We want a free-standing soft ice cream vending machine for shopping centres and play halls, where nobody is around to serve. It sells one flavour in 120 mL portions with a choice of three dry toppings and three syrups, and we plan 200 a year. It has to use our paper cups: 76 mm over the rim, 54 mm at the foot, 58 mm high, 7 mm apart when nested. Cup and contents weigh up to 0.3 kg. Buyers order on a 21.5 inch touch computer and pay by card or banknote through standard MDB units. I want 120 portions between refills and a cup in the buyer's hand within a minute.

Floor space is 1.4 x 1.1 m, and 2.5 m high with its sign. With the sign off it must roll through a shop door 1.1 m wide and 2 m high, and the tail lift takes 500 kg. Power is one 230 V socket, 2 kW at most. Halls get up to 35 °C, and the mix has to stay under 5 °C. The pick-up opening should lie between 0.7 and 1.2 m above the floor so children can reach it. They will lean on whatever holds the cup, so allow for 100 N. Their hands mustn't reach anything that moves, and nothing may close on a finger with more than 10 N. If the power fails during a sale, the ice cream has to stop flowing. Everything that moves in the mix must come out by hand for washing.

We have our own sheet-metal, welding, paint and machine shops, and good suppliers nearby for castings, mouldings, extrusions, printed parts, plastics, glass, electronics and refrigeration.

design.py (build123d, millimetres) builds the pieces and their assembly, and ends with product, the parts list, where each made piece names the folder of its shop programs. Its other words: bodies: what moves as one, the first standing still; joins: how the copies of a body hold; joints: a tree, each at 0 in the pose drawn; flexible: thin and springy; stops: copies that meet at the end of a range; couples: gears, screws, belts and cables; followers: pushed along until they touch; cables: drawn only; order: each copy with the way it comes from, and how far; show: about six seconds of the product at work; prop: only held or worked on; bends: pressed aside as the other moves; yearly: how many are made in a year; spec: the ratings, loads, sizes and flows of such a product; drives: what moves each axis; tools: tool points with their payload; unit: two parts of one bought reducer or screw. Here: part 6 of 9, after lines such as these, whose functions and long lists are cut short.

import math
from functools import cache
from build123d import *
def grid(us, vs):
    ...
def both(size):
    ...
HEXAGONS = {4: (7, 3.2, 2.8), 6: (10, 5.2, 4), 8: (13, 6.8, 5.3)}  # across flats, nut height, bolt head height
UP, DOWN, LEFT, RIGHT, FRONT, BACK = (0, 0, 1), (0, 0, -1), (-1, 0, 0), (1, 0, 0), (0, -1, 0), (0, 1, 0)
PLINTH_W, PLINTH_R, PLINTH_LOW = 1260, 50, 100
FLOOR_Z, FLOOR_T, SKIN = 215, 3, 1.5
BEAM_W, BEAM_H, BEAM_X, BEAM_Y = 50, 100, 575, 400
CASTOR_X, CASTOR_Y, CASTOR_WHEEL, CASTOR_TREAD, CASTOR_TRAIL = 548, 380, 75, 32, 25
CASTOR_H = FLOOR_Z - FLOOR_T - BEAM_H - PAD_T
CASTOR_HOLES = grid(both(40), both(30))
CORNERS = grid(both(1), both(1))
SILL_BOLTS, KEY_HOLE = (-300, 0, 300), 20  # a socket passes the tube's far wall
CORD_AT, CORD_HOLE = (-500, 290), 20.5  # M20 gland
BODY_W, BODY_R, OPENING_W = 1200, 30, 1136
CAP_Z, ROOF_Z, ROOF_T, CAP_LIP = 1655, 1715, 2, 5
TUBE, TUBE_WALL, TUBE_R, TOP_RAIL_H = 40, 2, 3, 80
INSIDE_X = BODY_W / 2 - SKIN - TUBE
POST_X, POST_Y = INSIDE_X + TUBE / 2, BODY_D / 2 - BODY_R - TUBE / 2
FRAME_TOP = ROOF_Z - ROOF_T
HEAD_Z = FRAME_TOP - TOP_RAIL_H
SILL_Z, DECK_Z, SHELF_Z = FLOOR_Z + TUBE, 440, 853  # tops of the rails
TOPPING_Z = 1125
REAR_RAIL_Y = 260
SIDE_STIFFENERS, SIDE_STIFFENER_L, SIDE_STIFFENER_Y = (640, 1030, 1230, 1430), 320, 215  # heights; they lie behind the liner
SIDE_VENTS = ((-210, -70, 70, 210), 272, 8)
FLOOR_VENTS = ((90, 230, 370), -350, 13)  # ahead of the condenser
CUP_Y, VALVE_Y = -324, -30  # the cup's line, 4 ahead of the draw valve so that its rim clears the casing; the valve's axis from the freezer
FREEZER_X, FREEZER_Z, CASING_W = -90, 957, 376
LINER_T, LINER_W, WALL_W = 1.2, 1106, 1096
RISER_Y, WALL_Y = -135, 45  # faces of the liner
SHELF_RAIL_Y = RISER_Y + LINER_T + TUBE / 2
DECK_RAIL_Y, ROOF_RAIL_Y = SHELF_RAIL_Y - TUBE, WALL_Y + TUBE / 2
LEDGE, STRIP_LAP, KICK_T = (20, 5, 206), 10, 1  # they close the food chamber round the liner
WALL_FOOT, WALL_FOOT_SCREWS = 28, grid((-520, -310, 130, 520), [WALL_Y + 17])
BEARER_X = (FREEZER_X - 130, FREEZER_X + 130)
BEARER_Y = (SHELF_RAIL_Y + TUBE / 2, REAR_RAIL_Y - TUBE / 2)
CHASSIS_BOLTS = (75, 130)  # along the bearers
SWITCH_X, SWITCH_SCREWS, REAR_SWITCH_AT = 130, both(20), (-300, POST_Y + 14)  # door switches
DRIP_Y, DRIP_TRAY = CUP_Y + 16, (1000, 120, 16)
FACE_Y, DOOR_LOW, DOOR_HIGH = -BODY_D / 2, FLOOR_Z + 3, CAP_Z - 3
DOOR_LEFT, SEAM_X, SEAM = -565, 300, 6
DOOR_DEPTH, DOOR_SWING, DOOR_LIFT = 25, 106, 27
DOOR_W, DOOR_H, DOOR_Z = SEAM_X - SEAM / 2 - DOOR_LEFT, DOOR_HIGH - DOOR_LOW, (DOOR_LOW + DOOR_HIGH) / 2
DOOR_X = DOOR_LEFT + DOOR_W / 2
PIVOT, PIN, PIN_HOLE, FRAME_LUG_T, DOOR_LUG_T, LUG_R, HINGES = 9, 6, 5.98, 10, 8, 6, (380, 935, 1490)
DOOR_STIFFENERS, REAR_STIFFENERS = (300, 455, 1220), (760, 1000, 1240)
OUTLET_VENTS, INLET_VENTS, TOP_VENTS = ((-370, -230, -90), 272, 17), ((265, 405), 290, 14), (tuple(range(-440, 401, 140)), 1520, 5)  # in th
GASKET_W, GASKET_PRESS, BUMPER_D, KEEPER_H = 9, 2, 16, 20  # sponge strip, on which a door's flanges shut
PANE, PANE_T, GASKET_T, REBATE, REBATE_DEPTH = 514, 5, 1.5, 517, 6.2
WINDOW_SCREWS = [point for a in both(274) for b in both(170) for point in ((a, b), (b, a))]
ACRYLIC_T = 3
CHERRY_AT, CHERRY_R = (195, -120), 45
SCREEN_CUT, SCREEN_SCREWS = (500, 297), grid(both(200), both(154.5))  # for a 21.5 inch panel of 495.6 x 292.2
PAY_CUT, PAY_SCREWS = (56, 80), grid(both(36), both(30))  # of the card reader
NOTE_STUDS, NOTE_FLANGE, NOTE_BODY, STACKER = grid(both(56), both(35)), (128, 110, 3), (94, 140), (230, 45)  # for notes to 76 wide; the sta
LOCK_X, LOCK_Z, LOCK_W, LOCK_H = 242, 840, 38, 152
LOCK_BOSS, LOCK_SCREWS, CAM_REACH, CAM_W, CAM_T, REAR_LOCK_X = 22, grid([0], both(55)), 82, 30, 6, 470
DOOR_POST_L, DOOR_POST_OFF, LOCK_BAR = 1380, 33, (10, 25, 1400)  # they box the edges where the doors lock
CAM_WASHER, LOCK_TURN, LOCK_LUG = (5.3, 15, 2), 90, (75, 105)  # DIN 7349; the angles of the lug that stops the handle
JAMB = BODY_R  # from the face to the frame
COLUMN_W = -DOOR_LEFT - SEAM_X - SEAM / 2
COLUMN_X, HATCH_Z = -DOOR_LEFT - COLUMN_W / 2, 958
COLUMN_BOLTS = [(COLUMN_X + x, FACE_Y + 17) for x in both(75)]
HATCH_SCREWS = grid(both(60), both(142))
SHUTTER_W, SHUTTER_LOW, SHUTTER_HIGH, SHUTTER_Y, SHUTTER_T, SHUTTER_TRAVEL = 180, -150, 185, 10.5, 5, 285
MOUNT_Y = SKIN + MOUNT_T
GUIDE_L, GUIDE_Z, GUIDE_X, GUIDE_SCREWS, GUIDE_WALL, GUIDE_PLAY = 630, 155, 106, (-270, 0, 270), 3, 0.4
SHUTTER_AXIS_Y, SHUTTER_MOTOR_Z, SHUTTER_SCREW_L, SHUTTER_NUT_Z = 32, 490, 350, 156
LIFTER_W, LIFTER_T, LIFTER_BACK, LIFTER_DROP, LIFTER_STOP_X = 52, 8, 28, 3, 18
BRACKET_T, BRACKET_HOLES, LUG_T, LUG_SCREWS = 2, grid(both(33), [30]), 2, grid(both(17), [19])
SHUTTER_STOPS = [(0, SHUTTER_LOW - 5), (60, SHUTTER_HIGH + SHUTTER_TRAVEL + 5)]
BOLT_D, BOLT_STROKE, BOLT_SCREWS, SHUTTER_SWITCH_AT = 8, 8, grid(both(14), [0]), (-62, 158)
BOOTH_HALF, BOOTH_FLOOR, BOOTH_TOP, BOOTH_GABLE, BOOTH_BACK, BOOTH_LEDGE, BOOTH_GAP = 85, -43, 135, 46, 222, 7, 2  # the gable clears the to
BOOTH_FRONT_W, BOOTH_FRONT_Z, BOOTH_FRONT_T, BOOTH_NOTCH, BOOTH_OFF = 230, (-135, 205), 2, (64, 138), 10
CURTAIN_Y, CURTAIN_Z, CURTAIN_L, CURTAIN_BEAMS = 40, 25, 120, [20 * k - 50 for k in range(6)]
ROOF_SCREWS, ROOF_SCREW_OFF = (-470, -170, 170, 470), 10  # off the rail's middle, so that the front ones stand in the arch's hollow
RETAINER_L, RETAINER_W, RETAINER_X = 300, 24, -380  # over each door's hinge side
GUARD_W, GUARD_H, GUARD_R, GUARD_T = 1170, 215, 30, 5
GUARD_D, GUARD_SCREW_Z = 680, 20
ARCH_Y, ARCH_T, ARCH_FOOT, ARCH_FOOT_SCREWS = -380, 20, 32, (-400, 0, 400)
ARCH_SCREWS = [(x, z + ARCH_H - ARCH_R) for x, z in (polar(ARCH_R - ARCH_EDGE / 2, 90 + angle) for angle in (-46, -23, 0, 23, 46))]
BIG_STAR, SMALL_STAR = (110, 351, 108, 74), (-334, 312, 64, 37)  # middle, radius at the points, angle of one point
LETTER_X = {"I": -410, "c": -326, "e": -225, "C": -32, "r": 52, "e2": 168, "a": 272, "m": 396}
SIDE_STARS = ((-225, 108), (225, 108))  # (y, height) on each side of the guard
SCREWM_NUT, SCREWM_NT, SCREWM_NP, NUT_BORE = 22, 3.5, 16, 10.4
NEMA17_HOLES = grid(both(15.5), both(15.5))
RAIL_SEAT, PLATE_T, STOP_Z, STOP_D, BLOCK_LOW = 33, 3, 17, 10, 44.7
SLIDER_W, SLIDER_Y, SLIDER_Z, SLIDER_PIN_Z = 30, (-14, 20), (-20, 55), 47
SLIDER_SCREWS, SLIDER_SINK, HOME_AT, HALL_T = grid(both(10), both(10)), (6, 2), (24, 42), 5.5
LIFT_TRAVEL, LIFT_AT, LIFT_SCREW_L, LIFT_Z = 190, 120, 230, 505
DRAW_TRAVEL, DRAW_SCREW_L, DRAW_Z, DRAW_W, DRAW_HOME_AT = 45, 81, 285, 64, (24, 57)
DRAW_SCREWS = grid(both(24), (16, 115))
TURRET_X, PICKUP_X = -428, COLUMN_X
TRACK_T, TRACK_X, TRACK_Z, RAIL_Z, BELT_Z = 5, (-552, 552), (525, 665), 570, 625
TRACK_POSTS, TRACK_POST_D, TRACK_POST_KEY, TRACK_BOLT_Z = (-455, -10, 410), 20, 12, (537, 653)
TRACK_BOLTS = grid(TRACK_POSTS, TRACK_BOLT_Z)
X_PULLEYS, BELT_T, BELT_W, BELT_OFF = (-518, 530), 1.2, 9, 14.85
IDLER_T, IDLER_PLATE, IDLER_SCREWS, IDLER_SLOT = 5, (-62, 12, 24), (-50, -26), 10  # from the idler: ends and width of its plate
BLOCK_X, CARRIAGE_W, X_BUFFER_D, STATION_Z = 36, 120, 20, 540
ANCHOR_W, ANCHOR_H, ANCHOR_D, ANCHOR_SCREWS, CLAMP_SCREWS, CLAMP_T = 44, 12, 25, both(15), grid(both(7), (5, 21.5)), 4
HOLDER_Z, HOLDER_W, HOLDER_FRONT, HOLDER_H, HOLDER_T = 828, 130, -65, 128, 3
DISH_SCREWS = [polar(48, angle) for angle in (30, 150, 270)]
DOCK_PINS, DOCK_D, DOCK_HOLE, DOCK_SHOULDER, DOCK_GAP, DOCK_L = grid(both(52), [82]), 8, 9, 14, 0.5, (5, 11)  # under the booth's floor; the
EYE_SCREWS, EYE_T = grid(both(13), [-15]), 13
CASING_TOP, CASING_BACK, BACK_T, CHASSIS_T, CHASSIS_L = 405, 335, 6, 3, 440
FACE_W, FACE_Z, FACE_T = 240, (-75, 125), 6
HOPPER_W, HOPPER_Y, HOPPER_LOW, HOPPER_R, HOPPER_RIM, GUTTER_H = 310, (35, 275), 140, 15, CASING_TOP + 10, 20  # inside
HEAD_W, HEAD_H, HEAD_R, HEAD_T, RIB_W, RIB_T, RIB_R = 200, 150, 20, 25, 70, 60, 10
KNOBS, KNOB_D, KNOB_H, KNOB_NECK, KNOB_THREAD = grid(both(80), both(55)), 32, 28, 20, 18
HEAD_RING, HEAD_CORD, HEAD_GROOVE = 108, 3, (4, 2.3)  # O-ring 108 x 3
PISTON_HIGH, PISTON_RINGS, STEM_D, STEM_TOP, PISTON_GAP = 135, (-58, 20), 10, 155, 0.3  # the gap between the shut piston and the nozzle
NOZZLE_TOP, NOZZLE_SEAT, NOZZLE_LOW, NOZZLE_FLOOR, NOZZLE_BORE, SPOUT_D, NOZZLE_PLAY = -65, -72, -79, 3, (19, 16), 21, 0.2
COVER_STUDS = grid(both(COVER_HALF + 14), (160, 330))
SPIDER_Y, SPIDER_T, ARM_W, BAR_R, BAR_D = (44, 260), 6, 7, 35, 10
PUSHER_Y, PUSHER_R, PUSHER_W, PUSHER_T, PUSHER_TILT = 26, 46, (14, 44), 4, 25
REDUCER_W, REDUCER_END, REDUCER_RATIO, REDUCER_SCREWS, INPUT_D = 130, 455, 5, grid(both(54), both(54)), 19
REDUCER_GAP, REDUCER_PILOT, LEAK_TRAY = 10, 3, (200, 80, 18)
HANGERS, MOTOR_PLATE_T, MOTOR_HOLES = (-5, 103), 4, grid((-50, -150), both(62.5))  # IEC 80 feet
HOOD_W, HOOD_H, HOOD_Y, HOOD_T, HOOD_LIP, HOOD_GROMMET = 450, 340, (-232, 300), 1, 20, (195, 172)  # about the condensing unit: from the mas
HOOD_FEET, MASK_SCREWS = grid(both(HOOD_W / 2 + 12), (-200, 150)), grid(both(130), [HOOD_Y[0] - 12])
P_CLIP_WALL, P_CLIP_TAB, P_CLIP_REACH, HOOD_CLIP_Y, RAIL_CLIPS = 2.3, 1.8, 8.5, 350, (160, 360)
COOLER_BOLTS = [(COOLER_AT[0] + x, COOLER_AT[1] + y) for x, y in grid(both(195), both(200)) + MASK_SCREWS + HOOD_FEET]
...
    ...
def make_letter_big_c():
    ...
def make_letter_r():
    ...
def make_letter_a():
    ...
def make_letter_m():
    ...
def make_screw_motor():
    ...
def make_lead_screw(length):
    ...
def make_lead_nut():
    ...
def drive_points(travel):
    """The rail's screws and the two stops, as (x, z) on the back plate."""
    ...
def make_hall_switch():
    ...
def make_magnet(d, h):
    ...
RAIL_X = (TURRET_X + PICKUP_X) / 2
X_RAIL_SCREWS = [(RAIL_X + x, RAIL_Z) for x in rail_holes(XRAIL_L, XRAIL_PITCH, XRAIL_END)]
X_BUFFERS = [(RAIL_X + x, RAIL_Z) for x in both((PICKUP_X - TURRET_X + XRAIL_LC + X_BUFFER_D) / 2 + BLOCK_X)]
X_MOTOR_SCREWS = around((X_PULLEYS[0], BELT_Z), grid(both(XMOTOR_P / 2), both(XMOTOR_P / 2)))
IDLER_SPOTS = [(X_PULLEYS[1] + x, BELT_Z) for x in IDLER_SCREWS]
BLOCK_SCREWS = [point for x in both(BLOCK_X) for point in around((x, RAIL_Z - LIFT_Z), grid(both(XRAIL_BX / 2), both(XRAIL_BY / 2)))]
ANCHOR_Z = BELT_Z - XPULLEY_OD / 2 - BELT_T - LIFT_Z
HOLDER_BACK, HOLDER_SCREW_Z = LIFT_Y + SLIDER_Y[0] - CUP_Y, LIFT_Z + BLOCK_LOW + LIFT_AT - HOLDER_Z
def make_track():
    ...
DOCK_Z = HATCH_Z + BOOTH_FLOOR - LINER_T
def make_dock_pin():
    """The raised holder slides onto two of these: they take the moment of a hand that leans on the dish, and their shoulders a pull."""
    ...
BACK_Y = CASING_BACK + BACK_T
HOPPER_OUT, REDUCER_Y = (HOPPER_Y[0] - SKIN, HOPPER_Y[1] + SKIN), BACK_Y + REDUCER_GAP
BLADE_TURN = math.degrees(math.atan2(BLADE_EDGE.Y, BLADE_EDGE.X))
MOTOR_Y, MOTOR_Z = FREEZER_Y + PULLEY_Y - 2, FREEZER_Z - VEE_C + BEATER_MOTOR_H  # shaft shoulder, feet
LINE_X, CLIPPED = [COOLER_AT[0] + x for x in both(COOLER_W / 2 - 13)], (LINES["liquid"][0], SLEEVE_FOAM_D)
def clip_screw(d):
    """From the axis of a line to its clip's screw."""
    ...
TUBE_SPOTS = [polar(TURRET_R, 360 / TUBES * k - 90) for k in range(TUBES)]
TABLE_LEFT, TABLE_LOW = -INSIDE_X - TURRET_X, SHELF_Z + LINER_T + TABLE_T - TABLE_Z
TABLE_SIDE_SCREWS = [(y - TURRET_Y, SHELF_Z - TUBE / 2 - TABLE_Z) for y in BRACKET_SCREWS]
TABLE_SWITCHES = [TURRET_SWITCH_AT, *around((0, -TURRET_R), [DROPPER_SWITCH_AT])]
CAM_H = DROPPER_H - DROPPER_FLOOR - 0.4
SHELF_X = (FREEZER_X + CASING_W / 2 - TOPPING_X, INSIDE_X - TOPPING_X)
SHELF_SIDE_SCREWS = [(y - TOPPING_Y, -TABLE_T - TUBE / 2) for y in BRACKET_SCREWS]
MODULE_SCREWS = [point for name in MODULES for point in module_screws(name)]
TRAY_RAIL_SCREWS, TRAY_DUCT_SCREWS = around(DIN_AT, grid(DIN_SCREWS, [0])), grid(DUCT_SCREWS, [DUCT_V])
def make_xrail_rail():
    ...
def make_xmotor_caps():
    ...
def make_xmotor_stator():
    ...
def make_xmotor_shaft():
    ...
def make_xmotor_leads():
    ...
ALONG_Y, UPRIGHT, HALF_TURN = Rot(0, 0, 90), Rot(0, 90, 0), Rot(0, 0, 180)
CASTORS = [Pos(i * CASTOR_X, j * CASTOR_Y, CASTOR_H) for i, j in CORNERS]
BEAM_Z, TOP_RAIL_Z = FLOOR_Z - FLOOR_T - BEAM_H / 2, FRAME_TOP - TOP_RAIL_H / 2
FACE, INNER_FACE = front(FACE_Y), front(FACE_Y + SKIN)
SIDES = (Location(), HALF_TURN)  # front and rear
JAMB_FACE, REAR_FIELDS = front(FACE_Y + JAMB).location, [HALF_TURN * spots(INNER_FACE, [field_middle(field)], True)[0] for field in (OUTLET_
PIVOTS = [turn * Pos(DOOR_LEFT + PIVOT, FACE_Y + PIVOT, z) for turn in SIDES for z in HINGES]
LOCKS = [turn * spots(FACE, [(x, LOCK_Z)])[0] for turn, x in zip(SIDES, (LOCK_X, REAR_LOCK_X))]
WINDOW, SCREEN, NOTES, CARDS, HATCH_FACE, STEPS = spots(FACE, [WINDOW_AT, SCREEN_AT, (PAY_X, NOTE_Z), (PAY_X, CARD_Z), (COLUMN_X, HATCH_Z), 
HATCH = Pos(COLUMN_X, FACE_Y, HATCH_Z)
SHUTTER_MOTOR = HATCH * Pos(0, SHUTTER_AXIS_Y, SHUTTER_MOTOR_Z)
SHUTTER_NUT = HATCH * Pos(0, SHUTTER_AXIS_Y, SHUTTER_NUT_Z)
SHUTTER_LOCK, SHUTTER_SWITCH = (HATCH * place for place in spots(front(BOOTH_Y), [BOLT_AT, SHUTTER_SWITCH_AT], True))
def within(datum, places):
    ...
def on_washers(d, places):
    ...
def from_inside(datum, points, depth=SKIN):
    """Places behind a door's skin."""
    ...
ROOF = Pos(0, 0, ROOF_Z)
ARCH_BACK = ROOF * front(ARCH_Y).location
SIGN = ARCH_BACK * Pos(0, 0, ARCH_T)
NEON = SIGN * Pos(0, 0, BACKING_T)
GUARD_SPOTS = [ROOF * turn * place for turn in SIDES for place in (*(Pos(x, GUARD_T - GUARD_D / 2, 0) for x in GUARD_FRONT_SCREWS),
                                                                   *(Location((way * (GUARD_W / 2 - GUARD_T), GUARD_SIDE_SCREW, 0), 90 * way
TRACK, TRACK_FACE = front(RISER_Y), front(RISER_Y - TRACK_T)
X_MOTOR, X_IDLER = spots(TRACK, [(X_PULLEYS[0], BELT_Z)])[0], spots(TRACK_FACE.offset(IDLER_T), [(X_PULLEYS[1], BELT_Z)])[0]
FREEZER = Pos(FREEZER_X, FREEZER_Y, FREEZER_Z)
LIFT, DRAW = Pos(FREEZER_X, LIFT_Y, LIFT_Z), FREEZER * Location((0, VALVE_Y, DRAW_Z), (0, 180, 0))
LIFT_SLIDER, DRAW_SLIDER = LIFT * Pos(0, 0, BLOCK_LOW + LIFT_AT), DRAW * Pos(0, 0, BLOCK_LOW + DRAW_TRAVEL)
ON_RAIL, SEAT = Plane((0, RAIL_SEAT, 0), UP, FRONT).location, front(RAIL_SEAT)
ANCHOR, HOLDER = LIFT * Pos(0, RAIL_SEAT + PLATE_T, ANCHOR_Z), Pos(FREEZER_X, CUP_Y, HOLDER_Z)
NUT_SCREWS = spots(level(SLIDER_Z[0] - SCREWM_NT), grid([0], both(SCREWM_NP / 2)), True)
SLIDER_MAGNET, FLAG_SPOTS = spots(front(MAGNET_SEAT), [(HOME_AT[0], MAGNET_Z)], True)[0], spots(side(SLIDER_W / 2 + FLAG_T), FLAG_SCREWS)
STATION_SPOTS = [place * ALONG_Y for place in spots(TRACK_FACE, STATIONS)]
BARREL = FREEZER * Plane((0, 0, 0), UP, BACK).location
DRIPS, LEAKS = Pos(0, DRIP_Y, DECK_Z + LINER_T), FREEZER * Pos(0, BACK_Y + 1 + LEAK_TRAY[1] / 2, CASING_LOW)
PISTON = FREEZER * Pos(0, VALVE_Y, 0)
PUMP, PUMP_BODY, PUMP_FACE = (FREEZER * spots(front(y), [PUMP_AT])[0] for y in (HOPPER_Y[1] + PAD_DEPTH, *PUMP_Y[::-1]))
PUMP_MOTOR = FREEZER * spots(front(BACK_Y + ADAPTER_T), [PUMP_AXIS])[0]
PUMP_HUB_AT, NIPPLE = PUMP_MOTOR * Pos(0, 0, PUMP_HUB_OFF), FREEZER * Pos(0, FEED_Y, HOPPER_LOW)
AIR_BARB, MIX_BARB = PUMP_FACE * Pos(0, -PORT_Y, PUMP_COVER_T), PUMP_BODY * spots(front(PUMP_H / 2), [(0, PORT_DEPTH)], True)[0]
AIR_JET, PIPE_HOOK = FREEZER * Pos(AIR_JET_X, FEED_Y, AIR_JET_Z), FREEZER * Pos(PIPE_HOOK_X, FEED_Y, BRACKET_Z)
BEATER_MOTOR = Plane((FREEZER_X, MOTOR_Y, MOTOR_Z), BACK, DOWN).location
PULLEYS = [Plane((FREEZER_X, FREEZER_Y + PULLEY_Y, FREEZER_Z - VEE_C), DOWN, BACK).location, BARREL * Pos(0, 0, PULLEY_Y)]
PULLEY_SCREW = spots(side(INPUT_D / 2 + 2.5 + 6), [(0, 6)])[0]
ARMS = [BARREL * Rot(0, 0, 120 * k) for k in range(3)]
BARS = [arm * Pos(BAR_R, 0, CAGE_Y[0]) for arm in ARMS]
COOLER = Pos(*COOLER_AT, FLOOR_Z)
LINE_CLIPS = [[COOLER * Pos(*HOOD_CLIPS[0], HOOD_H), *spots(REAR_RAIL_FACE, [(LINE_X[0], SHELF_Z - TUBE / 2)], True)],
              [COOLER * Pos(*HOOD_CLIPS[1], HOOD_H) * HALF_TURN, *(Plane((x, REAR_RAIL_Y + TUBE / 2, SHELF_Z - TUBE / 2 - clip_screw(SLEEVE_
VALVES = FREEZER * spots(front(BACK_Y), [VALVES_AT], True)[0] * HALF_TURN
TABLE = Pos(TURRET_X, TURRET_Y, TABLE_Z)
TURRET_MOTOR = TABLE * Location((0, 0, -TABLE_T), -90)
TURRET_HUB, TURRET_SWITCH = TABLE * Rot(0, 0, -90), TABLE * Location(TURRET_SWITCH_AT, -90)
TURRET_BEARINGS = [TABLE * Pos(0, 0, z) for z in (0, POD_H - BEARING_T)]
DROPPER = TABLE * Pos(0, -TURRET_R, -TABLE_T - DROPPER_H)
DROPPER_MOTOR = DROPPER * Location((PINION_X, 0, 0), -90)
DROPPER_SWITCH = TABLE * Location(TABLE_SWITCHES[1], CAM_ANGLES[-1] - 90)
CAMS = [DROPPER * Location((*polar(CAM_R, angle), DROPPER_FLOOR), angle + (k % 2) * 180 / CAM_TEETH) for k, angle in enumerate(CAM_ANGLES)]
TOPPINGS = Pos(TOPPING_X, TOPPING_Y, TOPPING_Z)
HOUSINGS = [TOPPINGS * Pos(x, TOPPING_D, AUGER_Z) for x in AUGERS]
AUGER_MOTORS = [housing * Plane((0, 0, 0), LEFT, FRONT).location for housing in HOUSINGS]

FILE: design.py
AUGER_SCREWS = [place for motor in AUGER_MOTORS for place in within(motor, spots(level(TABLE_T), SPUR_HOLES))]
SYRUP = TOPPINGS * Pos(SYRUP_X, 0, 0)
SYRUP_SPOTS = spots(front(WALL_Y), SYRUP_PUMPS)
TRAY = Plane((0, WALL_Y + LINER_T + TRAY_OFF + TRAY_T, TRAY_Z), LEFT, BACK).location
DOOR_SWITCHES = [Pos(SWITCH_X, -POST_Y, DECK_Z + LINER_T), Pos(*REAR_SWITCH_AT, SILL_Z) * HALF_TURN]
BOARD = TRAY * Pos(*BOARD_AT, BOARD_OFF)
STOP, SIGN_BOX = spots(front(WALL_Y), [STOP_AT])[0], ROOF * Pos(*SIGN_BOX_AT)
# earth points: both doors, their posts, the frame, the freezer and the tray
EARTH_PADS = [*(turn * spots(INNER_FACE, [(DOOR_EARTH_X, STRAP_Z)], True)[0] * HALF_TURN for turn in SIDES),
              *(turn * spots(side(-INSIDE_X), [(-POST_Y, z)])[0] for turn, z in zip((*SIDES, HALF_TURN), (STRAP_Z, STRAP_Z, FRAME_EARTH_Z)))]
EARTHS = [*(pad * Pos(0, 0, EARTH_PAD_T) for pad in EARTH_PADS), FREEZER * spots(front(BACK_Y), [FREEZER_EARTH_AT], True)[0], TRAY * Pos(*EARTH_AT)]
MAINS_PLUG = Location((CORD_AT[0] + 120, CORD_AT[1] + 60, 18), (-90, 0, 0))


def on_tray(name):
    return TRAY * (Pos(*MODULES[name][0]) if name in MODULES else Pos(DIN_AT[0] + DIN_DEVICES[name][0], DIN_AT[1]))

PLACES = {
    # Plinth
    "Floor nut": spots(level(FLOOR_Z - FLOOR_T), grid(both(POST_X), SILL_BOLTS) + COOLER_BOLTS + COLUMN_BOLTS, True),
    "Plinth skirt": [Location((0, 0, PLINTH_LOW), angle) for angle in (0, 180)],
    "Side beam": [Pos(-BEAM_X, 0, BEAM_Z) * Rot(0, 0, -90), Pos(BEAM_X, 0, BEAM_Z) * ALONG_Y],
    "Cross beam": [Pos(0, y, BEAM_Z) for y in (-BEAM_Y, 0, BEAM_Y)],
    "Castor pad": CASTORS,
    "Castor plate": CASTORS,
    "Castor fork": CASTORS,
    "Castor wheel": [castor * Pos(0, CASTOR_TRAIL, CASTOR_WHEEL / 2 - CASTOR_H) * UPRIGHT for castor in CASTORS],
    "Castor bolt": [castor * place for castor in CASTORS for place in spots(level(-3), CASTOR_HOLES, True)],
    # Cabinet
    "Post": [Pos(i * POST_X, j * POST_Y, (FLOOR_Z + FRAME_TOP) / 2) * UPRIGHT for i, j in CORNERS],
    "Side sill": [Pos(x, 0, SILL_Z - TUBE / 2) * ALONG_Y for x in both(POST_X)],
    "Side rail": [Pos(x, 0, z - TUBE / 2) * ALONG_Y for x, z in ((-POST_X, DECK_Z), (POST_X, DECK_Z), (POST_X, SHELF_Z))],

    "Bracket rail": [Plane((-POST_X, 0, SHELF_Z - TUBE / 2), BACK, RIGHT).location, Plane((POST_X, 0, TOPPING_Z - 2 - TUBE / 2), BACK, LEFT).location],
    "Top side rail": [Pos(x, 0, TOP_RAIL_Z) * ALONG_Y for x in both(POST_X)],
    "Cross rail": [Pos(0, y, z - TUBE / 2) for y, z in ((-POST_Y, SILL_Z), (REAR_RAIL_Y, SHELF_Z))],
    "Liner rail": [Pos(0, y, z - TUBE / 2) for z, y, _ in LINER_SCREWS[1:]],
    "Top cross rail": [*(turn * Pos(0, -POST_Y, TOP_RAIL_Z) for turn in SIDES), Pos(0, ROOF_RAIL_Y, TOP_RAIL_Z) * Rot(0, 180, 0)],
    "Bearer": [Pos(x, sum(BEARER_Y) / 2, SHELF_Z - TUBE / 2) * ALONG_Y for x in BEARER_X],
    "Track post": [Plane((x, RISER_Y + LINER_T + TRACK_POST_D / 2, sum(TRACK_POST_Z) / 2), UP, BACK).location for x in TRACK_POSTS],
    "Side panel": [Rot(0, 0, angle) * Pos(-BODY_W / 2, 0, FLOOR_Z) for angle in (0, 180)],
    "Side stiffener": [place for way in both(1) for place in spots(side(way * (BODY_W / 2 - SKIN)), grid([SIDE_STIFFENER_Y], SIDE_STIFFENERS), way > 0)],
    "Side mesh": [turn * spots(side(SKIN - BODY_W / 2), [field_middle(SIDE_VENTS)])[0] for turn in SIDES],
    "Ledge": [Pos(x, y, z) for y, z in (((DECK_RAIL_Y - POST_Y) / 2, DECK_Z), (SHELF_RAIL_Y + (TUBE + LEDGE[2]) / 2, SHELF_Z)) for x in both(INSIDE_X - LEDGE[0] / 2)],
    "Riser strip": [Pos(0, RISER_Y + LINER_T + SKIN / 2, 0) * turn for turn in SIDES[::-1]],
    "Sill bolt": spots(level(FLOOR_Z + TUBE_WALL), grid(both(POST_X), SILL_BOLTS)),
    "Liner screw": [place for z, y, xs in LINER_SCREWS for place in spots(level(z + LINER_T), grid(xs, [y]))],
    "Wall screw": spots(level(SHELF_Z + 2 * LINER_T), WALL_FOOT_SCREWS) + spots(level(HEAD_Z - LINER_T), grid(ROOF_SCREWS, [ROOF_RAIL_Y + ROOF_SCREW_OFF]), True),
    "Drip tray end": [DRIPS * Pos(x, 0, 0) for x in both((DRIP_TRAY[0] - LINER_T) / 2)],
    # Hinges and locks
    "Frame lug": PIVOTS,
    "Hinge pin": [pivot * Pos(0, 0, -FRAME_LUG_T) for pivot in PIVOTS],
    "Hinge washer": PIVOTS,
    "Hinge plug": PIVOTS,
    "Bumper": [turn * place for turn, x in zip(SIDES, BUMPER_X) for place in spots(front(FACE_Y + JAMB), grid([x], BUMPER_Z))],
    # Main door
    "Door lug": on_washers(PIN, PIVOTS[:3]),
    "Door stiffener": spots(INNER_FACE, grid([DOOR_X], DOOR_STIFFENERS), True),
    "Window screw": from_inside(WINDOW, WINDOW_SCREWS),
    "Door unit screw": from_inside(SCREEN, SCREEN_SCREWS) + from_inside(CARDS, PAY_SCREWS) + from_inside(LOCKS[0], LOCK_SCREWS),
    "Note stud": from_inside(NOTES, NOTE_STUDS, 0),
    "Note nut": from_inside(NOTES, NOTE_STUDS, SKIN + NOTE_FLANGE[2]),
    "Door post": [turn * Pos(x + DOOR_POST_OFF, FACE_Y + SKIN + DOOR_DEPTH / 2, DOOR_Z) * UPRIGHT for turn, x in zip(SIDES, (LOCK_X, REAR_LOCK_X))],
    "Lock handle": LOCKS,
    "Lock cam": [lock * Pos(0, 0, -JAMB) for lock in LOCKS],
    "Cam washer": [from_inside(lock, [(0, 0)], JAMB + CAM_T)[0] for lock in LOCKS],
    "Cam screw": [from_inside(lock, [(0, 0)], JAMB + CAM_T + CAM_WASHER[2])[0] for lock in LOCKS],
    "Cam hook": LOCKS,
    # Rear door
    "Rear lug": on_washers(PIN, PIVOTS[3:]),
    "Rear stiffener": within(HALF_TURN, spots(INNER_FACE, grid([0], REAR_STIFFENERS), True)),
    "Rear lock screw": from_inside(LOCKS[1], LOCK_SCREWS),
    # Right column and hatch
    "Column screw": spots(level(FLOOR_Z + SKIN), COLUMN_BOLTS) + spots(level(DOOR_HIGH - SKIN), COLUMN_BOLTS, True),
    "Hatch screw": from_inside(HATCH_FACE, HATCH_SCREWS),
    "Shutter guide": [HATCH * Pos(way * GUIDE_X, MOUNT_Y, GUIDE_Z) * Rot(0, 90 - 90 * way, 0) for way in both(1)],
    "Guide screw": from_inside(HATCH_FACE, GUIDE_SPOTS[4:], SHUTTER_Y - GUIDE_PLAY),
    "Booth spacer": from_inside(HATCH_FACE, BOOTH_SPOTS, SHUTTER_Y - GUIDE_PLAY),
    "Booth screw": from_inside(HATCH_FACE, BOOTH_SPOTS, BOOTH_Y),
    "Dock pin": spots(level(DOCK_Z), around((PICKUP_X, CUP_Y), DOCK_PINS)),
    "Shutter lock screw": within(SHUTTER_LOCK, spots(level(2), BOLT_SCREWS)),
    "Hall switch": [SHUTTER_SWITCH, DROPPER_SWITCH],
    "Hall screw": [place * Pos(0, 0, HALL_T) for place in (SHUTTER_SWITCH, DROPPER_SWITCH)],
    "Hall magnet": [*from_inside(HATCH_FACE, around(SHUTTER_SWITCH_AT, [(0, 17)]), SHUTTER_Y + SHUTTER_T), CAMS[-1] * Pos(CAM_MAGNET_R, 0, CAM_H - 2.2)],
    "Shutter bracket screw": from_inside(HATCH_FACE, BRACKET_SPOTS, MOUNT_Y + BRACKET_T),
    "Shutter stop": from_inside(HATCH_FACE, SHUTTER_STOPS, MOUNT_Y),
    "Light barrier": [HATCH * spots(side(way * (BOOTH_HALF + LINER_T)), [(CURTAIN_Y, CURTAIN_Z)], way < 0)[0] for way in both(1)],
    "Shutter lug screw": within(SHUTTER_NUT, spots(front(SHUTTER_Y - SHUTTER_AXIS_Y), LUG_SCREWS)),
    "Shutter lug nut": within(SHUTTER_NUT, spots(front(SHUTTER_Y + SHUTTER_T + LUG_T - SHUTTER_AXIS_Y), LUG_SCREWS, True)),
    "Shutter nut screw": within(SHUTTER_NUT, spots(level(SCREWM_NT), grid(both(SCREWM_NP / 2), [0]))),
    "Shutter motor screw": within(SHUTTER_MOTOR, spots(level(-BRACKET_T), NEMA17_HOLES, True)),
    # Cap and sign
    "Cap skirt": [Location((0, 0, CAP_Z), angle) for angle in (0, 180)],
    "Door retainer": [turn * Pos(RETAINER_X, FACE_Y - CAP_LIP + SKIN, CAP_Z) for turn in SIDES],
    "Guard bracket": GUARD_SPOTS,
    "Guard nut": [spot * spots(front(BRACKET_T), [(0, GUARD_SCREW_Z)], True)[0] for spot in GUARD_SPOTS],
    "Roof nut": spots(level(FRAME_TOP), grid(ARCH_FOOT_SCREWS, [ARCH_Y + ARCH_FOOT - 11]), True),
    "Roof screw": spots(level(ROOF_Z), grid(ROOF_SCREWS, both(POST_Y - ROOF_SCREW_OFF))),
    "Guard": within(ROOF, SIDES),
    "Guard screw": [spot * spots(front(-GUARD_T), [(0, GUARD_SCREW_Z)])[0] for spot in GUARD_SPOTS],
    "Arch foot screw": spots(level(ROOF_Z + SKIN), grid(ARCH_FOOT_SCREWS, [ARCH_Y + ARCH_FOOT - 11])),
    "Arch screw": from_inside(ARCH_BACK, ARCH_SCREWS),
    "Arch light": [ARCH_BACK * Pos(0, z, 0) for z in (40, 130)],
    "Side star": [ROOF * turn * place for turn in SIDES for place in spots(side(GUARD_W / 2), SIDE_STARS)],
    # Traverse
    "Track bolt": spots(front(RISER_Y + LINER_T + TUBE_WALL), TRACK_BOLTS, True),
    "Traverse rail screw": spots(front(RISER_Y - TRACK_T - XRAIL_HR + XRAIL_SINK), X_RAIL_SCREWS),
    "Traverse buffer": spots(TRACK_FACE, X_BUFFERS),
    "Traverse motor screw": spots(front(RISER_Y + XMOTOR_FRONT), X_MOTOR_SCREWS, True),
    "Idler plate screw": spots(TRACK_FACE.offset(IDLER_T), IDLER_SPOTS),
    "Station switch": STATION_SPOTS,
    "Station screw": [place * Pos(0, 0, HALL_T) for place in STATION_SPOTS],
    "Traverse block": spots(TRACK_FACE, grid([FREEZER_X + x for x in both(BLOCK_X)], [RAIL_Z])),
    "Carriage washer": within(LIFT, spots(SEAT, BLOCK_SCREWS)),
    "Carriage screw": on_washers(4, within(LIFT, spots(SEAT, BLOCK_SCREWS))),
    "Anchor screw": within(LIFT, spots(SEAT, grid(ANCHOR_SCREWS, [ANCHOR_Z - ANCHOR_H / 2]))),
    "Clamp screw": within(ANCHOR, spots(level(BELT_T + CLAMP_T), CLAMP_SCREWS)),
    # Lift
    "Lift motor screw": within(LIFT, spots(level(PLATE_T), NEMA17_HOLES)),
    "Lift rail screw": within(LIFT, spots(SEAT.offset(ZRAIL_HR - ZRAIL_SINK), drive_points(LIFT_TRAVEL)[0])),
    "Lift stop": within(LIFT, spots(SEAT, drive_points(LIFT_TRAVEL)[1])),
    "Lift switch screw": [LIFT * spots(SEAT.offset(HALL_T), [HOME_AT])[0]],
    "Lift nut screw": within(LIFT_SLIDER, NUT_SCREWS),
    "Lift magnet": [LIFT_SLIDER * SLIDER_MAGNET],
    "Lift flag screw": within(LIFT_SLIDER, FLAG_SPOTS),
    "Holder screw": within(LIFT_SLIDER, spots(front(SLIDER_Y[0] - HOLDER_T), SLIDER_SCREWS)),
    "Holder cheek": [HOLDER * Pos(x, 0, 0) for x in both((HOLDER_W - HOLDER_T) / 2)],
    "Dish screw": from_inside(HOLDER, DISH_SCREWS, HOLDER_T),
    "Eye screw": within(HOLDER, spots(front(HOLDER_BACK - HOLDER_T - EYE_T), EYE_SCREWS)),
    # Freezer
    "Chassis bolt": spots(level(SHELF_Z + CHASSIS_T), grid(BEARER_X, CHASSIS_BOLTS)),
    "Leak tray end": [LEAKS * Pos(x, 0, 0) for x in both((LEAK_TRAY[0] - LINER_T) / 2)],
    "Mix probe": within(FREEZER, spots(front(HOPPER_Y[1]), [PROBE_AT])),
    "Chassis nut": spots(level(SHELF_Z - TUBE_WALL), grid(BEARER_X, CHASSIS_BOLTS), True),
    "Head stud": within(FREEZER, spots(front(FACE_T - 45), KNOBS)),
    "Head ring": [BARREL * Pos(0, 0, -HEAD_GROOVE[1] / 2)],
    "Knob": within(FREEZER, spots(front(-HEAD_T), KNOBS)),
    "Nozzle ring": [PISTON * Pos(0, 0, (NOZZLE_TOP + NOZZLE_SEAT) / 2)],
    "Cover stud": within(FREEZER, spots(front(FACE_T + SKIN), COVER_STUDS)),
    "Cover nut": within(FREEZER, spots(front(FACE_T - LINER_T), COVER_STUDS)),
    # Draw valve
    "Draw bracket screw": within(DRAW, spots(SEAT, DRAW_SCREWS)),
    "Draw motor screw": within(DRAW, spots(level(PLATE_T), NEMA17_HOLES)),
    "Draw rail screw": within(DRAW, spots(SEAT.offset(ZRAIL_HR - ZRAIL_SINK), drive_points(DRAW_TRAVEL)[0])),
    "Draw stop": within(DRAW, spots(SEAT, drive_points(DRAW_TRAVEL)[1])),
    "Draw switch screw": [DRAW * spots(SEAT.offset(HALL_T), [DRAW_HOME_AT])[0]],
    "Draw slider screw": within(DRAW_SLIDER, spots(front(SLIDER_Y[0] + SLIDER_SINK[1]), SLIDER_SCREWS)),
    "Draw nut screw": within(DRAW_SLIDER, NUT_SCREWS),
    "Draw magnet": [DRAW_SLIDER * SLIDER_MAGNET],
    "Draw flag screw": within(DRAW_SLIDER, FLAG_SPOTS),
    "Piston ring": [PISTON * Pos(0, 0, z) for z in PISTON_RINGS],
    "Piston pin": [DRAW_SLIDER * spots(side(SLIDER_W / 2), [(0, SLIDER_PIN_Z)])[0]],
    # Beater
    "Spider": [BARREL * Pos(0, 0, y) for y in SPIDER_Y],
    "Beater bar": BARS,
    "Blade": [bar * Rot(0, 0, BLADE_TURN) for bar in BARS],
    "Pusher": [arm * Location((0, 0, PUSHER_Y), (PUSHER_TILT, 0, 0)) for arm in ARMS],
    "Reducer spacer": within(BARREL, spots(level(BACK_Y), REDUCER_SCREWS)),
    "Reducer screw": within(BARREL, spots(level(REDUCER_Y + 10), REDUCER_SCREWS)),
    "Large pulley screw": [PULLEYS[1] * PULLEY_SCREW],
    "Hanger": spots(level(SHELF_Z - TUBE), grid(BEARER_X, HANGERS), True),
    "Upper hanger nut": spots(level(MOTOR_Z + MOTOR_PLATE_T + HEXAGONS[8][1]), grid(BEARER_X, HANGERS), True),
    "Lower hanger nut": spots(level(MOTOR_Z), grid(BEARER_X, HANGERS), True),
    "Motor bolt": within(BEATER_MOTOR, spots(level(-MOTOR_PLATE_T), MOTOR_HOLES, True)),
    "Motor nut": within(BEATER_MOTOR, spots(level(BEATER_MOTOR_HA), MOTOR_HOLES)),
    "Small pulley screw": [PULLEYS[0] * PULLEY_SCREW],
    # Mix pump
    "Pump pin": [PUMP_BODY * Pos(-PUMP_X, 0, 0.5)],
    "Pump screw": within(PUMP_FACE, spots(level(PUMP_COVER_T), PUMP_SCREWS)),
    "Pump stud": within(PUMP_BODY, spots(Plane.XY, PUMP_STUDS)),
    "Pump nut": within(PUMP_FACE, spots(level(PUMP_COVER_T), PUMP_STUDS)),
    "Relief valve": [PUMP_FACE * Pos(0, PORT_Y, PUMP_COVER_T)],
    "Air barb": [AIR_BARB],
    "Mix barb": [MIX_BARB],
    "Air jet": [AIR_JET * Rot(180, 0, 0)],
    "Air jet nut": [AIR_JET * Pos(0, 0, SKIN)],
    "Nipple ring": [NIPPLE * Pos(0, 0, z) for z in NIPPLE_RINGS],
    "Drive pin": [PUMP_HUB_AT * spots(side(7), [(0, DRIVE_PIN_Z)], True)[0]],
    "Pump set screw": [PUMP_MOTOR * spots(side(7), [(0, 9)])[0]],
    "Pump motor screw": within(PUMP_MOTOR, spots(level(ADAPTER_T), WORM_HOLES)),
    "Pump plate screw": within(PUMP_MOTOR, spots(Plane.XY, ADAPTER_SCREWS, True)) + within(VALVES, spots(level(4), VALVE_SCREWS)),
    # Refrigeration
    "Cooler bolt": spots(level(FLOOR_Z + 2), COOLER_BOLTS[:4]) + spots(level(FLOOR_Z + HOOD_T), COOLER_BOLTS[4:]),
    "Hood screw": within(COOLER, spots(level(HOOD_H), MASK_SCREWS)) + [clip * Pos(clip_screw(d), 0, P_CLIP_TAB) for clips, d in zip(LINE_CLIPS, CLIPPED) for clip in clips],
    "Liquid clip": LINE_CLIPS[0],
    "Suction clip": LINE_CLIPS[1],
    # Cup turret and dropper
    "Table screw": within(TABLE, spots(level(TABLE_LOW), TABLE_FOOT_SCREWS) + spots(side(TABLE_LEFT + TABLE_T), TABLE_SIDE_SCREWS)),
    "Turret bearing outer ring": TURRET_BEARINGS,
    "Turret bearing inner ring": TURRET_BEARINGS,
    "Turret motor screw": within(TURRET_MOTOR, spots(level(TABLE_T + POD_FLANGE_T), WORM_HOLES)),
    "Hub set screw": [TURRET_HUB * spots(side(WORM_FLAT - WORM_SHAFT / 2 + 4), [(0, SET_SCREW_Z)])[0]],
    "Disc screw": within(TURRET_HUB, spots(level(DISC_Z[0] + DISC_T), HUB_SCREWS)),
    "Cup tube": within(TABLE, spots(level(CUP_TUBE_Z), TUBE_SPOTS)),
    "Tube cap": within(TABLE, spots(level(CUP_TUBE_Z + CUP_TUBE_L), TUBE_SPOTS)),
    "Cup stack": within(TABLE, spots(Plane.XY, TUBE_SPOTS[1:])),
    "Turret magnet": within(TABLE, spots(level(DISC_Z[0] + DISC_T), TURRET_MAGNETS, True)),
    "Turret switch screw": [TURRET_SWITCH * Pos(0, 0, HALL_T)],
    "Table nut": from_inside(TABLE, TABLE_SWITCHES, TABLE_T),
    "Dropper bolt": within(DROPPER, spots(level(DROPPER_H + TABLE_T), DROPPER_BOLTS)),
    "Dropper nut": within(DROPPER, spots(Plane.XY, DROPPER_BOLTS, True)),
    "Dropper motor screw": within(DROPPER_MOTOR, spots(level(DROPPER_FLOOR), WORM_HOLES)),
    "Dropper cam": CAMS,
    # Toppings and syrup
    "Shelf nut": within(TOPPINGS, spots(front(TABLE_T), FUNNEL_SCREWS + SYRUP_SCREWS, True)),
    "Shelf screw": within(TOPPINGS, spots(side(SHELF_X[0] + TABLE_T), SHELF_SIDE_SCREWS) + spots(side(SHELF_X[1] - TABLE_T), SHELF_SIDE_SCREWS, True)),
    "Auger motor": AUGER_MOTORS,
    "Auger motor shaft": AUGER_MOTORS,
    "Auger motor washer": AUGER_SCREWS,
    "Auger motor screw": on_washers(3, AUGER_SCREWS),
    "Auger": AUGER_MOTORS,
    "Auger housing": HOUSINGS,
    "Auger ring": [motor * Pos(0, 0, AUGER_RING_Z) for motor in AUGER_MOTORS],

    "Pilot pin": [place for housing in HOUSINGS for place in within(housing, spots(Plane.XZ, PILOT_PINS))],
    "Housing pin": [housing * Pos(*HOUSING_PIN_AT, HOUSING_TOP) for housing in HOUSINGS],
    "Flap": [housing * front(HOUSING_Y[0]).location for housing in HOUSINGS],
    "Flap screw": [place for housing in HOUSINGS for place in within(housing, spots(front(HOUSING_Y[0] - FLAP_T), FLAP_SCREWS))],
    "Canister": [housing * Pos(0, CANISTER_Y, HOUSING_TOP - CANISTER_SEAT) for housing in HOUSINGS],
    "Canister lid": [housing * Pos(0, CANISTER_Y, HOUSING_TOP - CANISTER_SEAT + CANISTER_L) for housing in HOUSINGS],
    "Funnel screw": within(TOPPINGS, spots(front(-FUNNEL_T), FUNNEL_SCREWS) + spots(front(-TABLE_T), SYRUP_SCREWS)),
    "Syrup nozzle": within(SYRUP, spots(level(SYRUP_Z + TABLE_T), SYRUP_NOZZLES)),
    "Nozzle nut": within(SYRUP, spots(level(SYRUP_Z), SYRUP_NOZZLES, True)),
    "Syrup pump": SYRUP_SPOTS,
    "Syrup rotor": SYRUP_SPOTS,
    "Syrup pump screw": spots(front(WALL_Y - 3), SYRUP_PUMP_SCREWS),
    "Syrup bottle": [Pos(x, WALL_Y - 75, SHELF_Z + LINER_T) for x, _ in SYRUP_PUMPS],
    # Electrics
    "Tray nut": from_inside(TRAY, MODULE_SCREWS + TRAY_RAIL_SCREWS + TRAY_DUCT_SCREWS + [EARTH_AT], TRAY_T) + spots(front(WALL_Y + LINER_T + TRAY_T), TRAY_SCREWS, True),
    "Tray screw": spots(front(WALL_Y), TRAY_SCREWS),
    "Module screw": within(TRAY, spots(level(2), MODULE_SCREWS + TRAY_DUCT_SCREWS) + spots(level(1), TRAY_RAIL_SCREWS)),
    "Earth pad": EARTH_PADS,
    "Earth lock washer": EARTHS,
    "Earth lug": on_washers(4, EARTHS),
    "Earth screw": [place * Pos(0, 0, LUG_STRIP) for place in on_washers(4, EARTHS)],
    "Standoff": within(TRAY, spots(level(-TRAY_T), around(BOARD_AT, BOARD_HOLES))),
    "Board screw": within(BOARD, spots(level(BOARD_T), BOARD_HOLES)),
    "Grommet": spots(front(WALL_Y), WALL_GROMMETS) + spots(front(RISER_Y), RISER_GROMMETS) + within(COOLER, spots(side(HOOD_W / 2), [HOOD_GROMMET])),
    "Line grommet": within(FREEZER, spots(front(BACK_Y), [CAPILLARY_AT, PROBE_AT], True)),
    "Roof grommet": spots(level(ROOF_Z), ROOF_GROMMETS),
    "Door switch": DOOR_SWITCHES,
    "Switch screw": spots(front(WALL_Y - 3), STOP_SCREWS) + [switch * Pos(x, 0, 3) for switch in DOOR_SWITCHES for x in SWITCH_SCREWS],
}

# Standard parts that are one line of the parts list, and where their copies go
STOCK = {
    "Tapping screw": ("Liner screw", "Wall screw", "Roof screw", "Draw bracket screw", "Table screw", "Shelf screw", "Switch screw", "Syrup pump screw"),
    "M3x6 button screw": ("Lift flag screw", "Draw flag screw", "Board screw"),
    "M3x8 button screw": ("Hatch screw", "Lift switch screw", "Draw switch screw", "Flap screw"),
    "M3x10 button screw": ("Hall screw", "Station screw", "Dish screw", "Turret switch screw"),
    "M4x6 button screw": ("Door unit screw", "Rear lock screw", "Shutter bracket screw", "Arch foot screw", "Funnel screw", "Tray screw", "Module screw"),
    "M4x8 button screw": ("Guide screw", "Carriage screw", "Pump plate screw"),
    "M4x10 button screw": ("Window screw", "Guard screw", "Arch screw", "Anchor screw"),
    "M3x6 cap screw": ("Shutter motor screw", "Lift motor screw", "Lift rail screw", "Draw motor screw", "Draw rail screw"),
    "M3x10 cap screw": ("Shutter nut screw", "Lift nut screw", "Draw nut screw"),
    "M4 clinch nut": ("Guard nut", "Roof nut", "Shelf nut", "Tray nut"),
    "M4 lock nut": ("Note nut", "Shutter lug nut", "Dropper nut"),
    "M8 lock nut": ("Chassis nut", "Lower hanger nut", "Motor nut"),
}


def stock(name):
    return [place for use in STOCK[name] for place in PLACES[use]]


if __name__ == "__main__":
    assembly = Compound(children=[
        # Plinth
        Pos(0, 0, FLOOR_Z) * make_floor(),  # Floor-1
        Pos(*field_middle(FLOOR_VENTS), FLOOR_Z) * make_mesh(FLOOR_VENTS),  # Floor mesh-1
        *[place * make_clinch_nut(6) for place in PLACES["Floor nut"]],  # Floor nut
        *[place * make_plinth_skirt() for place in PLACES["Plinth skirt"]],  # Plinth skirt
        *[place * make_side_beam() for place in PLACES["Side beam"]],  # Side beam
        *[place * make_cross_beam() for place in PLACES["Cross beam"]],  # Cross beam
        *[place * make_castor_pad() for place in PLACES["Castor pad"]],  # Castor pad
        *[place * make_castor_plate() for place in PLACES["Castor plate"]],  # Castor plate
        *[place * make_castor_fork() for place in PLACES["Castor fork"]],  # Castor fork
        *[place * make_castor_wheel() for place in PLACES["Castor wheel"]],  # Castor wheel
        *[place * make_hex_bolt(8, 12) for place in PLACES["Castor bolt"]],  # Castor bolt
        # Cabinet
        *[place * make_post() for place in PLACES["Post"]],  # Post
        *[place * make_side_sill() for place in PLACES["Side sill"]],  # Side sill
        *[place * make_side_rail() for place in PLACES["Side rail"]],  # Side rail
        *[place * make_bracket_rail() for place in PLACES["Bracket rail"]],  # Bracket rail
        *[place * make_top_side_rail() for place in PLACES["Top side rail"]],  # Top side rail
        *[place * make_cross_rail() for place in PLACES["Cross rail"]],  # Cross rail
        Pos(0, POST_Y, SILL_Z - TUBE / 2) * make_rear_sill(),  # Rear sill-1
        *[place * make_liner_rail() for place in PLACES["Liner rail"]],  # Liner rail
        Pos(0, -POST_Y, DECK_Z - TUBE / 2) * make_deck_rail(),  # Deck rail-1
        *[place * make_top_cross_rail() for place in PLACES["Top cross rail"]],  # Top cross rail
        *[place * make_bearer() for place in PLACES["Bearer"]],  # Bearer
        *[place * make_track_post() for place in PLACES["Track post"]],  # Track post
        *[place * make_side_panel() for place in PLACES["Side panel"]],  # Side panel
        *[place * make_stiffener(SIDE_STIFFENER_L) for place in PLACES["Side stiffener"]],  # Side stiffener
        *[place * make_mesh(SIDE_VENTS) for place in PLACES["Side mesh"]],  # Side mesh
        *[place * make_ledge() for place in PLACES["Ledge"]],  # Ledge
        *[place * make_riser_strip() for place in PLACES["Riser strip"]],  # Riser strip
        Pos(0, WALL_Y - SKIN / 2, 0) * HALF_TURN * make_wall_strip(False),  # Left wall strip-1
        Pos(0, WALL_Y - SKIN / 2, 0) * make_wall_strip(True),  # Right wall strip-1
        Pos(0, -POST_Y, 0) * make_kick_plate(),  # Kick plate-1
        *[place * make_hex_bolt(6, 10) for place in PLACES["Sill bolt"]],  # Sill bolt
        Pos(0, 0, 0) * make_liner(),  # Liner-1
        Pos(0, 0, 0) * make_wall(),  # Wall-1
        DRIPS * make_tray(*DRIP_TRAY),  # Drip tray-1
        *[place * make_tray_end(*DRIP_TRAY[1:]) for place in PLACES["Drip tray end"]],  # Drip tray end
        # Hinges and locks
        *[place * make_frame_lug() for place in PLACES["Frame lug"]],  # Frame lug
        *[place * make_dowel(6, 20) for place in PLACES["Hinge pin"]],  # Hinge pin
        *[place * make_plain_washer(6) for place in PLACES["Hinge washer"]],  # Hinge washer
        HALF_TURN * spots(front(FACE_Y + JAMB), [(INSIDE_X - 2, LOCK_Z)])[0] * make_keeper(),  # Keeper-1
        Pos(COLUMN_X, FACE_Y, DOOR_HIGH) * make_column_tab(),  # Column tab-1
        *[place * make_bumper() for place in PLACES["Bumper"]],  # Bumper
        *[place * make_hinge_plug() for place in PLACES["Hinge plug"]],  # Hinge plug
        JAMB_FACE * make_door_gasket(False),  # Main gasket-1
        HALF_TURN * JAMB_FACE * make_door_gasket(True),  # Rear gasket-1
        Pos(SEAM_X + SEAM / 2, FACE_Y + DOOR_DEPTH - GASKET_PRESS, 0) * make_seam_gasket(),  # Seam gasket-1
        # Main door
        Pos(DOOR_X, FACE_Y, DOOR_Z) * make_main_door(),  # Main door-1
        *[place * make_door_lug() for place in PLACES["Door lug"]],  # Door lug
        *[place * make_stiffener() for place in PLACES["Door stiffener"]],  # Door stiffener
        *[place * make_door_post() for place in PLACES["Door post"]],  # Door post
        WINDOW * make_window_frame(),  # Window frame-1
        WINDOW * make_pane(),  # Pane-1
        WINDOW * Pos(0, 0, PANE_T) * make_pane_gasket(),  # Pane gasket-1
        WINDOW * Pos(0, 0, -SKIN) * make_wave(),  # Wave-1
        WINDOW * Pos(0, 0, -SKIN - ACRYLIC_T) * make_valance(),  # Valance-1
        WINDOW * Pos(*CHERRY_AT, -SKIN) * make_cherry(),  # Cherry-1
        SCREEN * make_screen_case(),  # Screen case-1
        SCREEN * make_screen_tape(),  # Screen tape-1
        SCREEN * make_screen_glass(),  # Screen glass-1
        NOTES * make_note_acceptor(),  # Note acceptor-1
        *[place * make_clinch_stud(4, 12) for place in PLACES["Note stud"]],  # Note stud
        CARDS * make_card_reader(),  # Card reader-1
        CARDS * make_card_display(),  # Card display-1
        LOCKS[0] * make_lock_case(),  # Lock case-1
        *[place * make_lock_handle() for place in PLACES["Lock handle"]],  # Lock handle
        *[place * make_lock_cam() for place in PLACES["Lock cam"]],  # Lock cam
        *[place * make_cam_washer() for place in PLACES["Cam washer"]],  # Cam washer
        *[place * make_button_screw(5, 12) for place in PLACES["Cam screw"]],  # Cam screw
        *[place * make_cam_hook() for place in PLACES["Cam hook"]],  # Cam hook
        # Rear door
        HALF_TURN * Pos(0, FACE_Y, DOOR_Z) * make_rear_door(),  # Rear door-1
        *[place * make_door_lug() for place in PLACES["Rear lug"]],  # Rear lug
        *[place * make_stiffener() for place in PLACES["Rear stiffener"]],  # Rear stiffener
        REAR_FIELDS[0] * make_mesh(OUTLET_VENTS),  # Outlet mesh-1
        REAR_FIELDS[1] * make_mesh(INLET_VENTS),  # Inlet mesh-1
        REAR_FIELDS[2] * make_mesh(TOP_VENTS),  # Top mesh-1
        LOCKS[1] * make_lock_case(),  # Rear lock case-1
        # Right column and hatch
        Pos(COLUMN_X, FACE_Y, (FLOOR_Z + DOOR_HIGH) / 2) * make_column(),  # Column-1
        Pos(COLUMN_X - COLUMN_W / 2 + SKIN + LOCK_BAR[0] / 2, FACE_Y + JAMB - LOCK_BAR[1] / 2, DOOR_Z) * make_lock_bar(),  # Lock bar-1
        *[place * make_button_screw(6, 10) for place in PLACES["Column screw"]],  # Column screw
        HATCH_FACE * make_hatch_frame(),  # Hatch frame-1
        STEPS * make_steps_panel(),  # Steps panel-1
        HATCH_FACE * Pos(0, 0, -SKIN) * make_shutter_mount(),  # Shutter mount-1
        from_inside(HATCH_FACE, [(0, 0)])[0] * make_hatch_wiper(),  # Hatch wiper-1
        *[place * make_shutter_guide() for place in PLACES["Shutter guide"]],  # Shutter guide
        SHUTTER_MOTOR * make_shutter_motor_bracket(),  # Shutter motor bracket-1
        *[place * make_buffer(STOP_D, 4, 4) for place in PLACES["Shutter stop"]],  # Shutter stop
        *[place * make_light_barrier() for place in PLACES["Light barrier"]],  # Light barrier
        HATCH * Pos(0, SHUTTER_Y, 0) * make_shutter(),  # Shutter-1
        SHUTTER_NUT * make_shutter_lug(),  # Shutter lug-1
        *[place * make_button_screw(4, 16) for place in PLACES["Shutter lug screw"]],  # Shutter lug screw
        SHUTTER_MOTOR * Rot(180, 0, 0) * make_screw_motor(),  # Shutter motor-1
        SHUTTER_MOTOR * Rot(180, 0, 0) * make_lead_screw(SHUTTER_SCREW_L),  # Shutter screw-1
        SHUTTER_NUT * Rot(180, 0, 90) * make_lead_nut(),  # Shutter nut-1
        SHUTTER_NUT * make_lifter(),  # Lifter-1
        HATCH * make_booth_front(),  # Booth front-1
        HATCH * make_booth_hood(),  # Booth hood-1
        HATCH * make_booth_floor(),  # Booth floor-1
        *[place * make_dock_pin() for place in PLACES["Dock pin"]],  # Dock pin
        *[place * make_spacer(4, BOOTH_OFF) for place in PLACES["Booth spacer"]],  # Booth spacer
        *[place * make_button_screw(4, 20) for place in PLACES["Booth screw"]],  # Booth screw
        HATCH * Pos(LIFTER_STOP_X, SHUTTER_AXIS_Y, BOOTH_TOP) * make_lifter_stop(),  # Lifter stop-1
        SHUTTER_LOCK * make_shutter_lock(),  # Shutter lock-1
        SHUTTER_LOCK * make_shutter_bolt(),  # Shutter bolt-1
        *[place * make_button_screw(3, 5) for place in PLACES["Shutter lock screw"]],  # Shutter lock screw
        *[place * make_hall_switch() for place in PLACES["Hall switch"]],  # Hall switch
        *[place * make_magnet(5, 2) for place in PLACES["Hall magnet"]],  # Hall magnet
        # Cap and sign
        ROOF * make_roof(),  # Roof-1
        *[place * make_cap_skirt() for place in PLACES["Cap skirt"]],  # Cap skirt
        *[place * make_door_retainer() for place in PLACES["Door retainer"]],  # Door retainer
        *[place * make_guard_bracket() for place in PLACES["Guard bracket"]],  # Guard bracket
        *[place * make_guard() for place in PLACES["Guard"]],  # Guard
        ROOF * Pos(0, ARCH_Y, 0) * make_arch_back(),  # Arch back-1
        ARCH_BACK * make_arch_rim(),  # Arch rim-1
        *[place * make_led_bar() for place in PLACES["Arch light"]],  # Arch light
        SIGN * make_arch_face(),  # Arch face-1
        SIGN * make_neon_backing(),  # Neon backing-1
        NEON * Pos(*BIG_STAR[:2]) * make_big_star(),  # Big star-1
        NEON * Pos(*SMALL_STAR[:2]) * make_small_star(),  # Small star-1
        NEON * make_scoop(0),  # Front scoop-1
        NEON * make_scoop(1),  # Top scoop-1
        NEON * make_scoop(2),  # Back scoop-1
        NEON * make_scoop_gleam(),  # Scoop gleam-1
        NEON * make_neon_cone(),  # Neon cone-1
        NEON * make_cone_gleam(),  # Cone gleam-1
        *[place * make_big_star() for place in PLACES["Side star"]],  # Side star
        SIGN * Pos(LETTER_X["I"], 0) * make_letter_i(),  # Letter I-1
        SIGN * Pos(LETTER_X["c"], 0) * make_letter_c(),  # Letter c-1
        SIGN * Pos(LETTER_X["e"], 0) * make_letter_e(),  # Letter e-1
        SIGN * Pos(LETTER_X["C"], 0) * make_letter_big_c(),  # Letter big C-1
        SIGN * Pos(LETTER_X["r"], 0) * make_letter_r(),  # Letter r-1
        SIGN * Pos(LETTER_X["e2"], 0) * make_letter_e(),  # Green letter e-1
        SIGN * Pos(LETTER_X["a"], 0) * make_letter_a(),  # Letter a-1
        SIGN * Pos(LETTER_X["m"], 0) * make_letter_m(),  # Letter m-1
        # Traverse
        TRACK.location * make_track(),  # Track-1
        *[place * make_button_screw(5, 8) for place in PLACES["Track bolt"]],  # Track bolt
        spots(TRACK_FACE, [(RAIL_X, RAIL_Z)])[0] * make_xrail_rail(),  # Traverse rail-1
        *[place * make_cap_screw(4, 14) for place in PLACES["Traverse rail screw"]],  # Traverse rail screw
        *[place * make_buffer(X_BUFFER_D, 6, 4.5) for place in PLACES["Traverse buffer"]],  # Traverse buffer
        X_MOTOR * make_xmotor_caps(),  # Traverse motor caps-1
        X_MOTOR * make_xmotor_stator(),  # Traverse motor stator-1
        X_MOTOR * make_xmotor_leads(),  # Traverse motor leads-1
        X_MOTOR * make_xmotor_shaft(),  # Traverse motor shaft-1
        *[place * make_cap_screw(5, 10) for place in PLACES["Traverse motor screw"]],  # Traverse motor screw
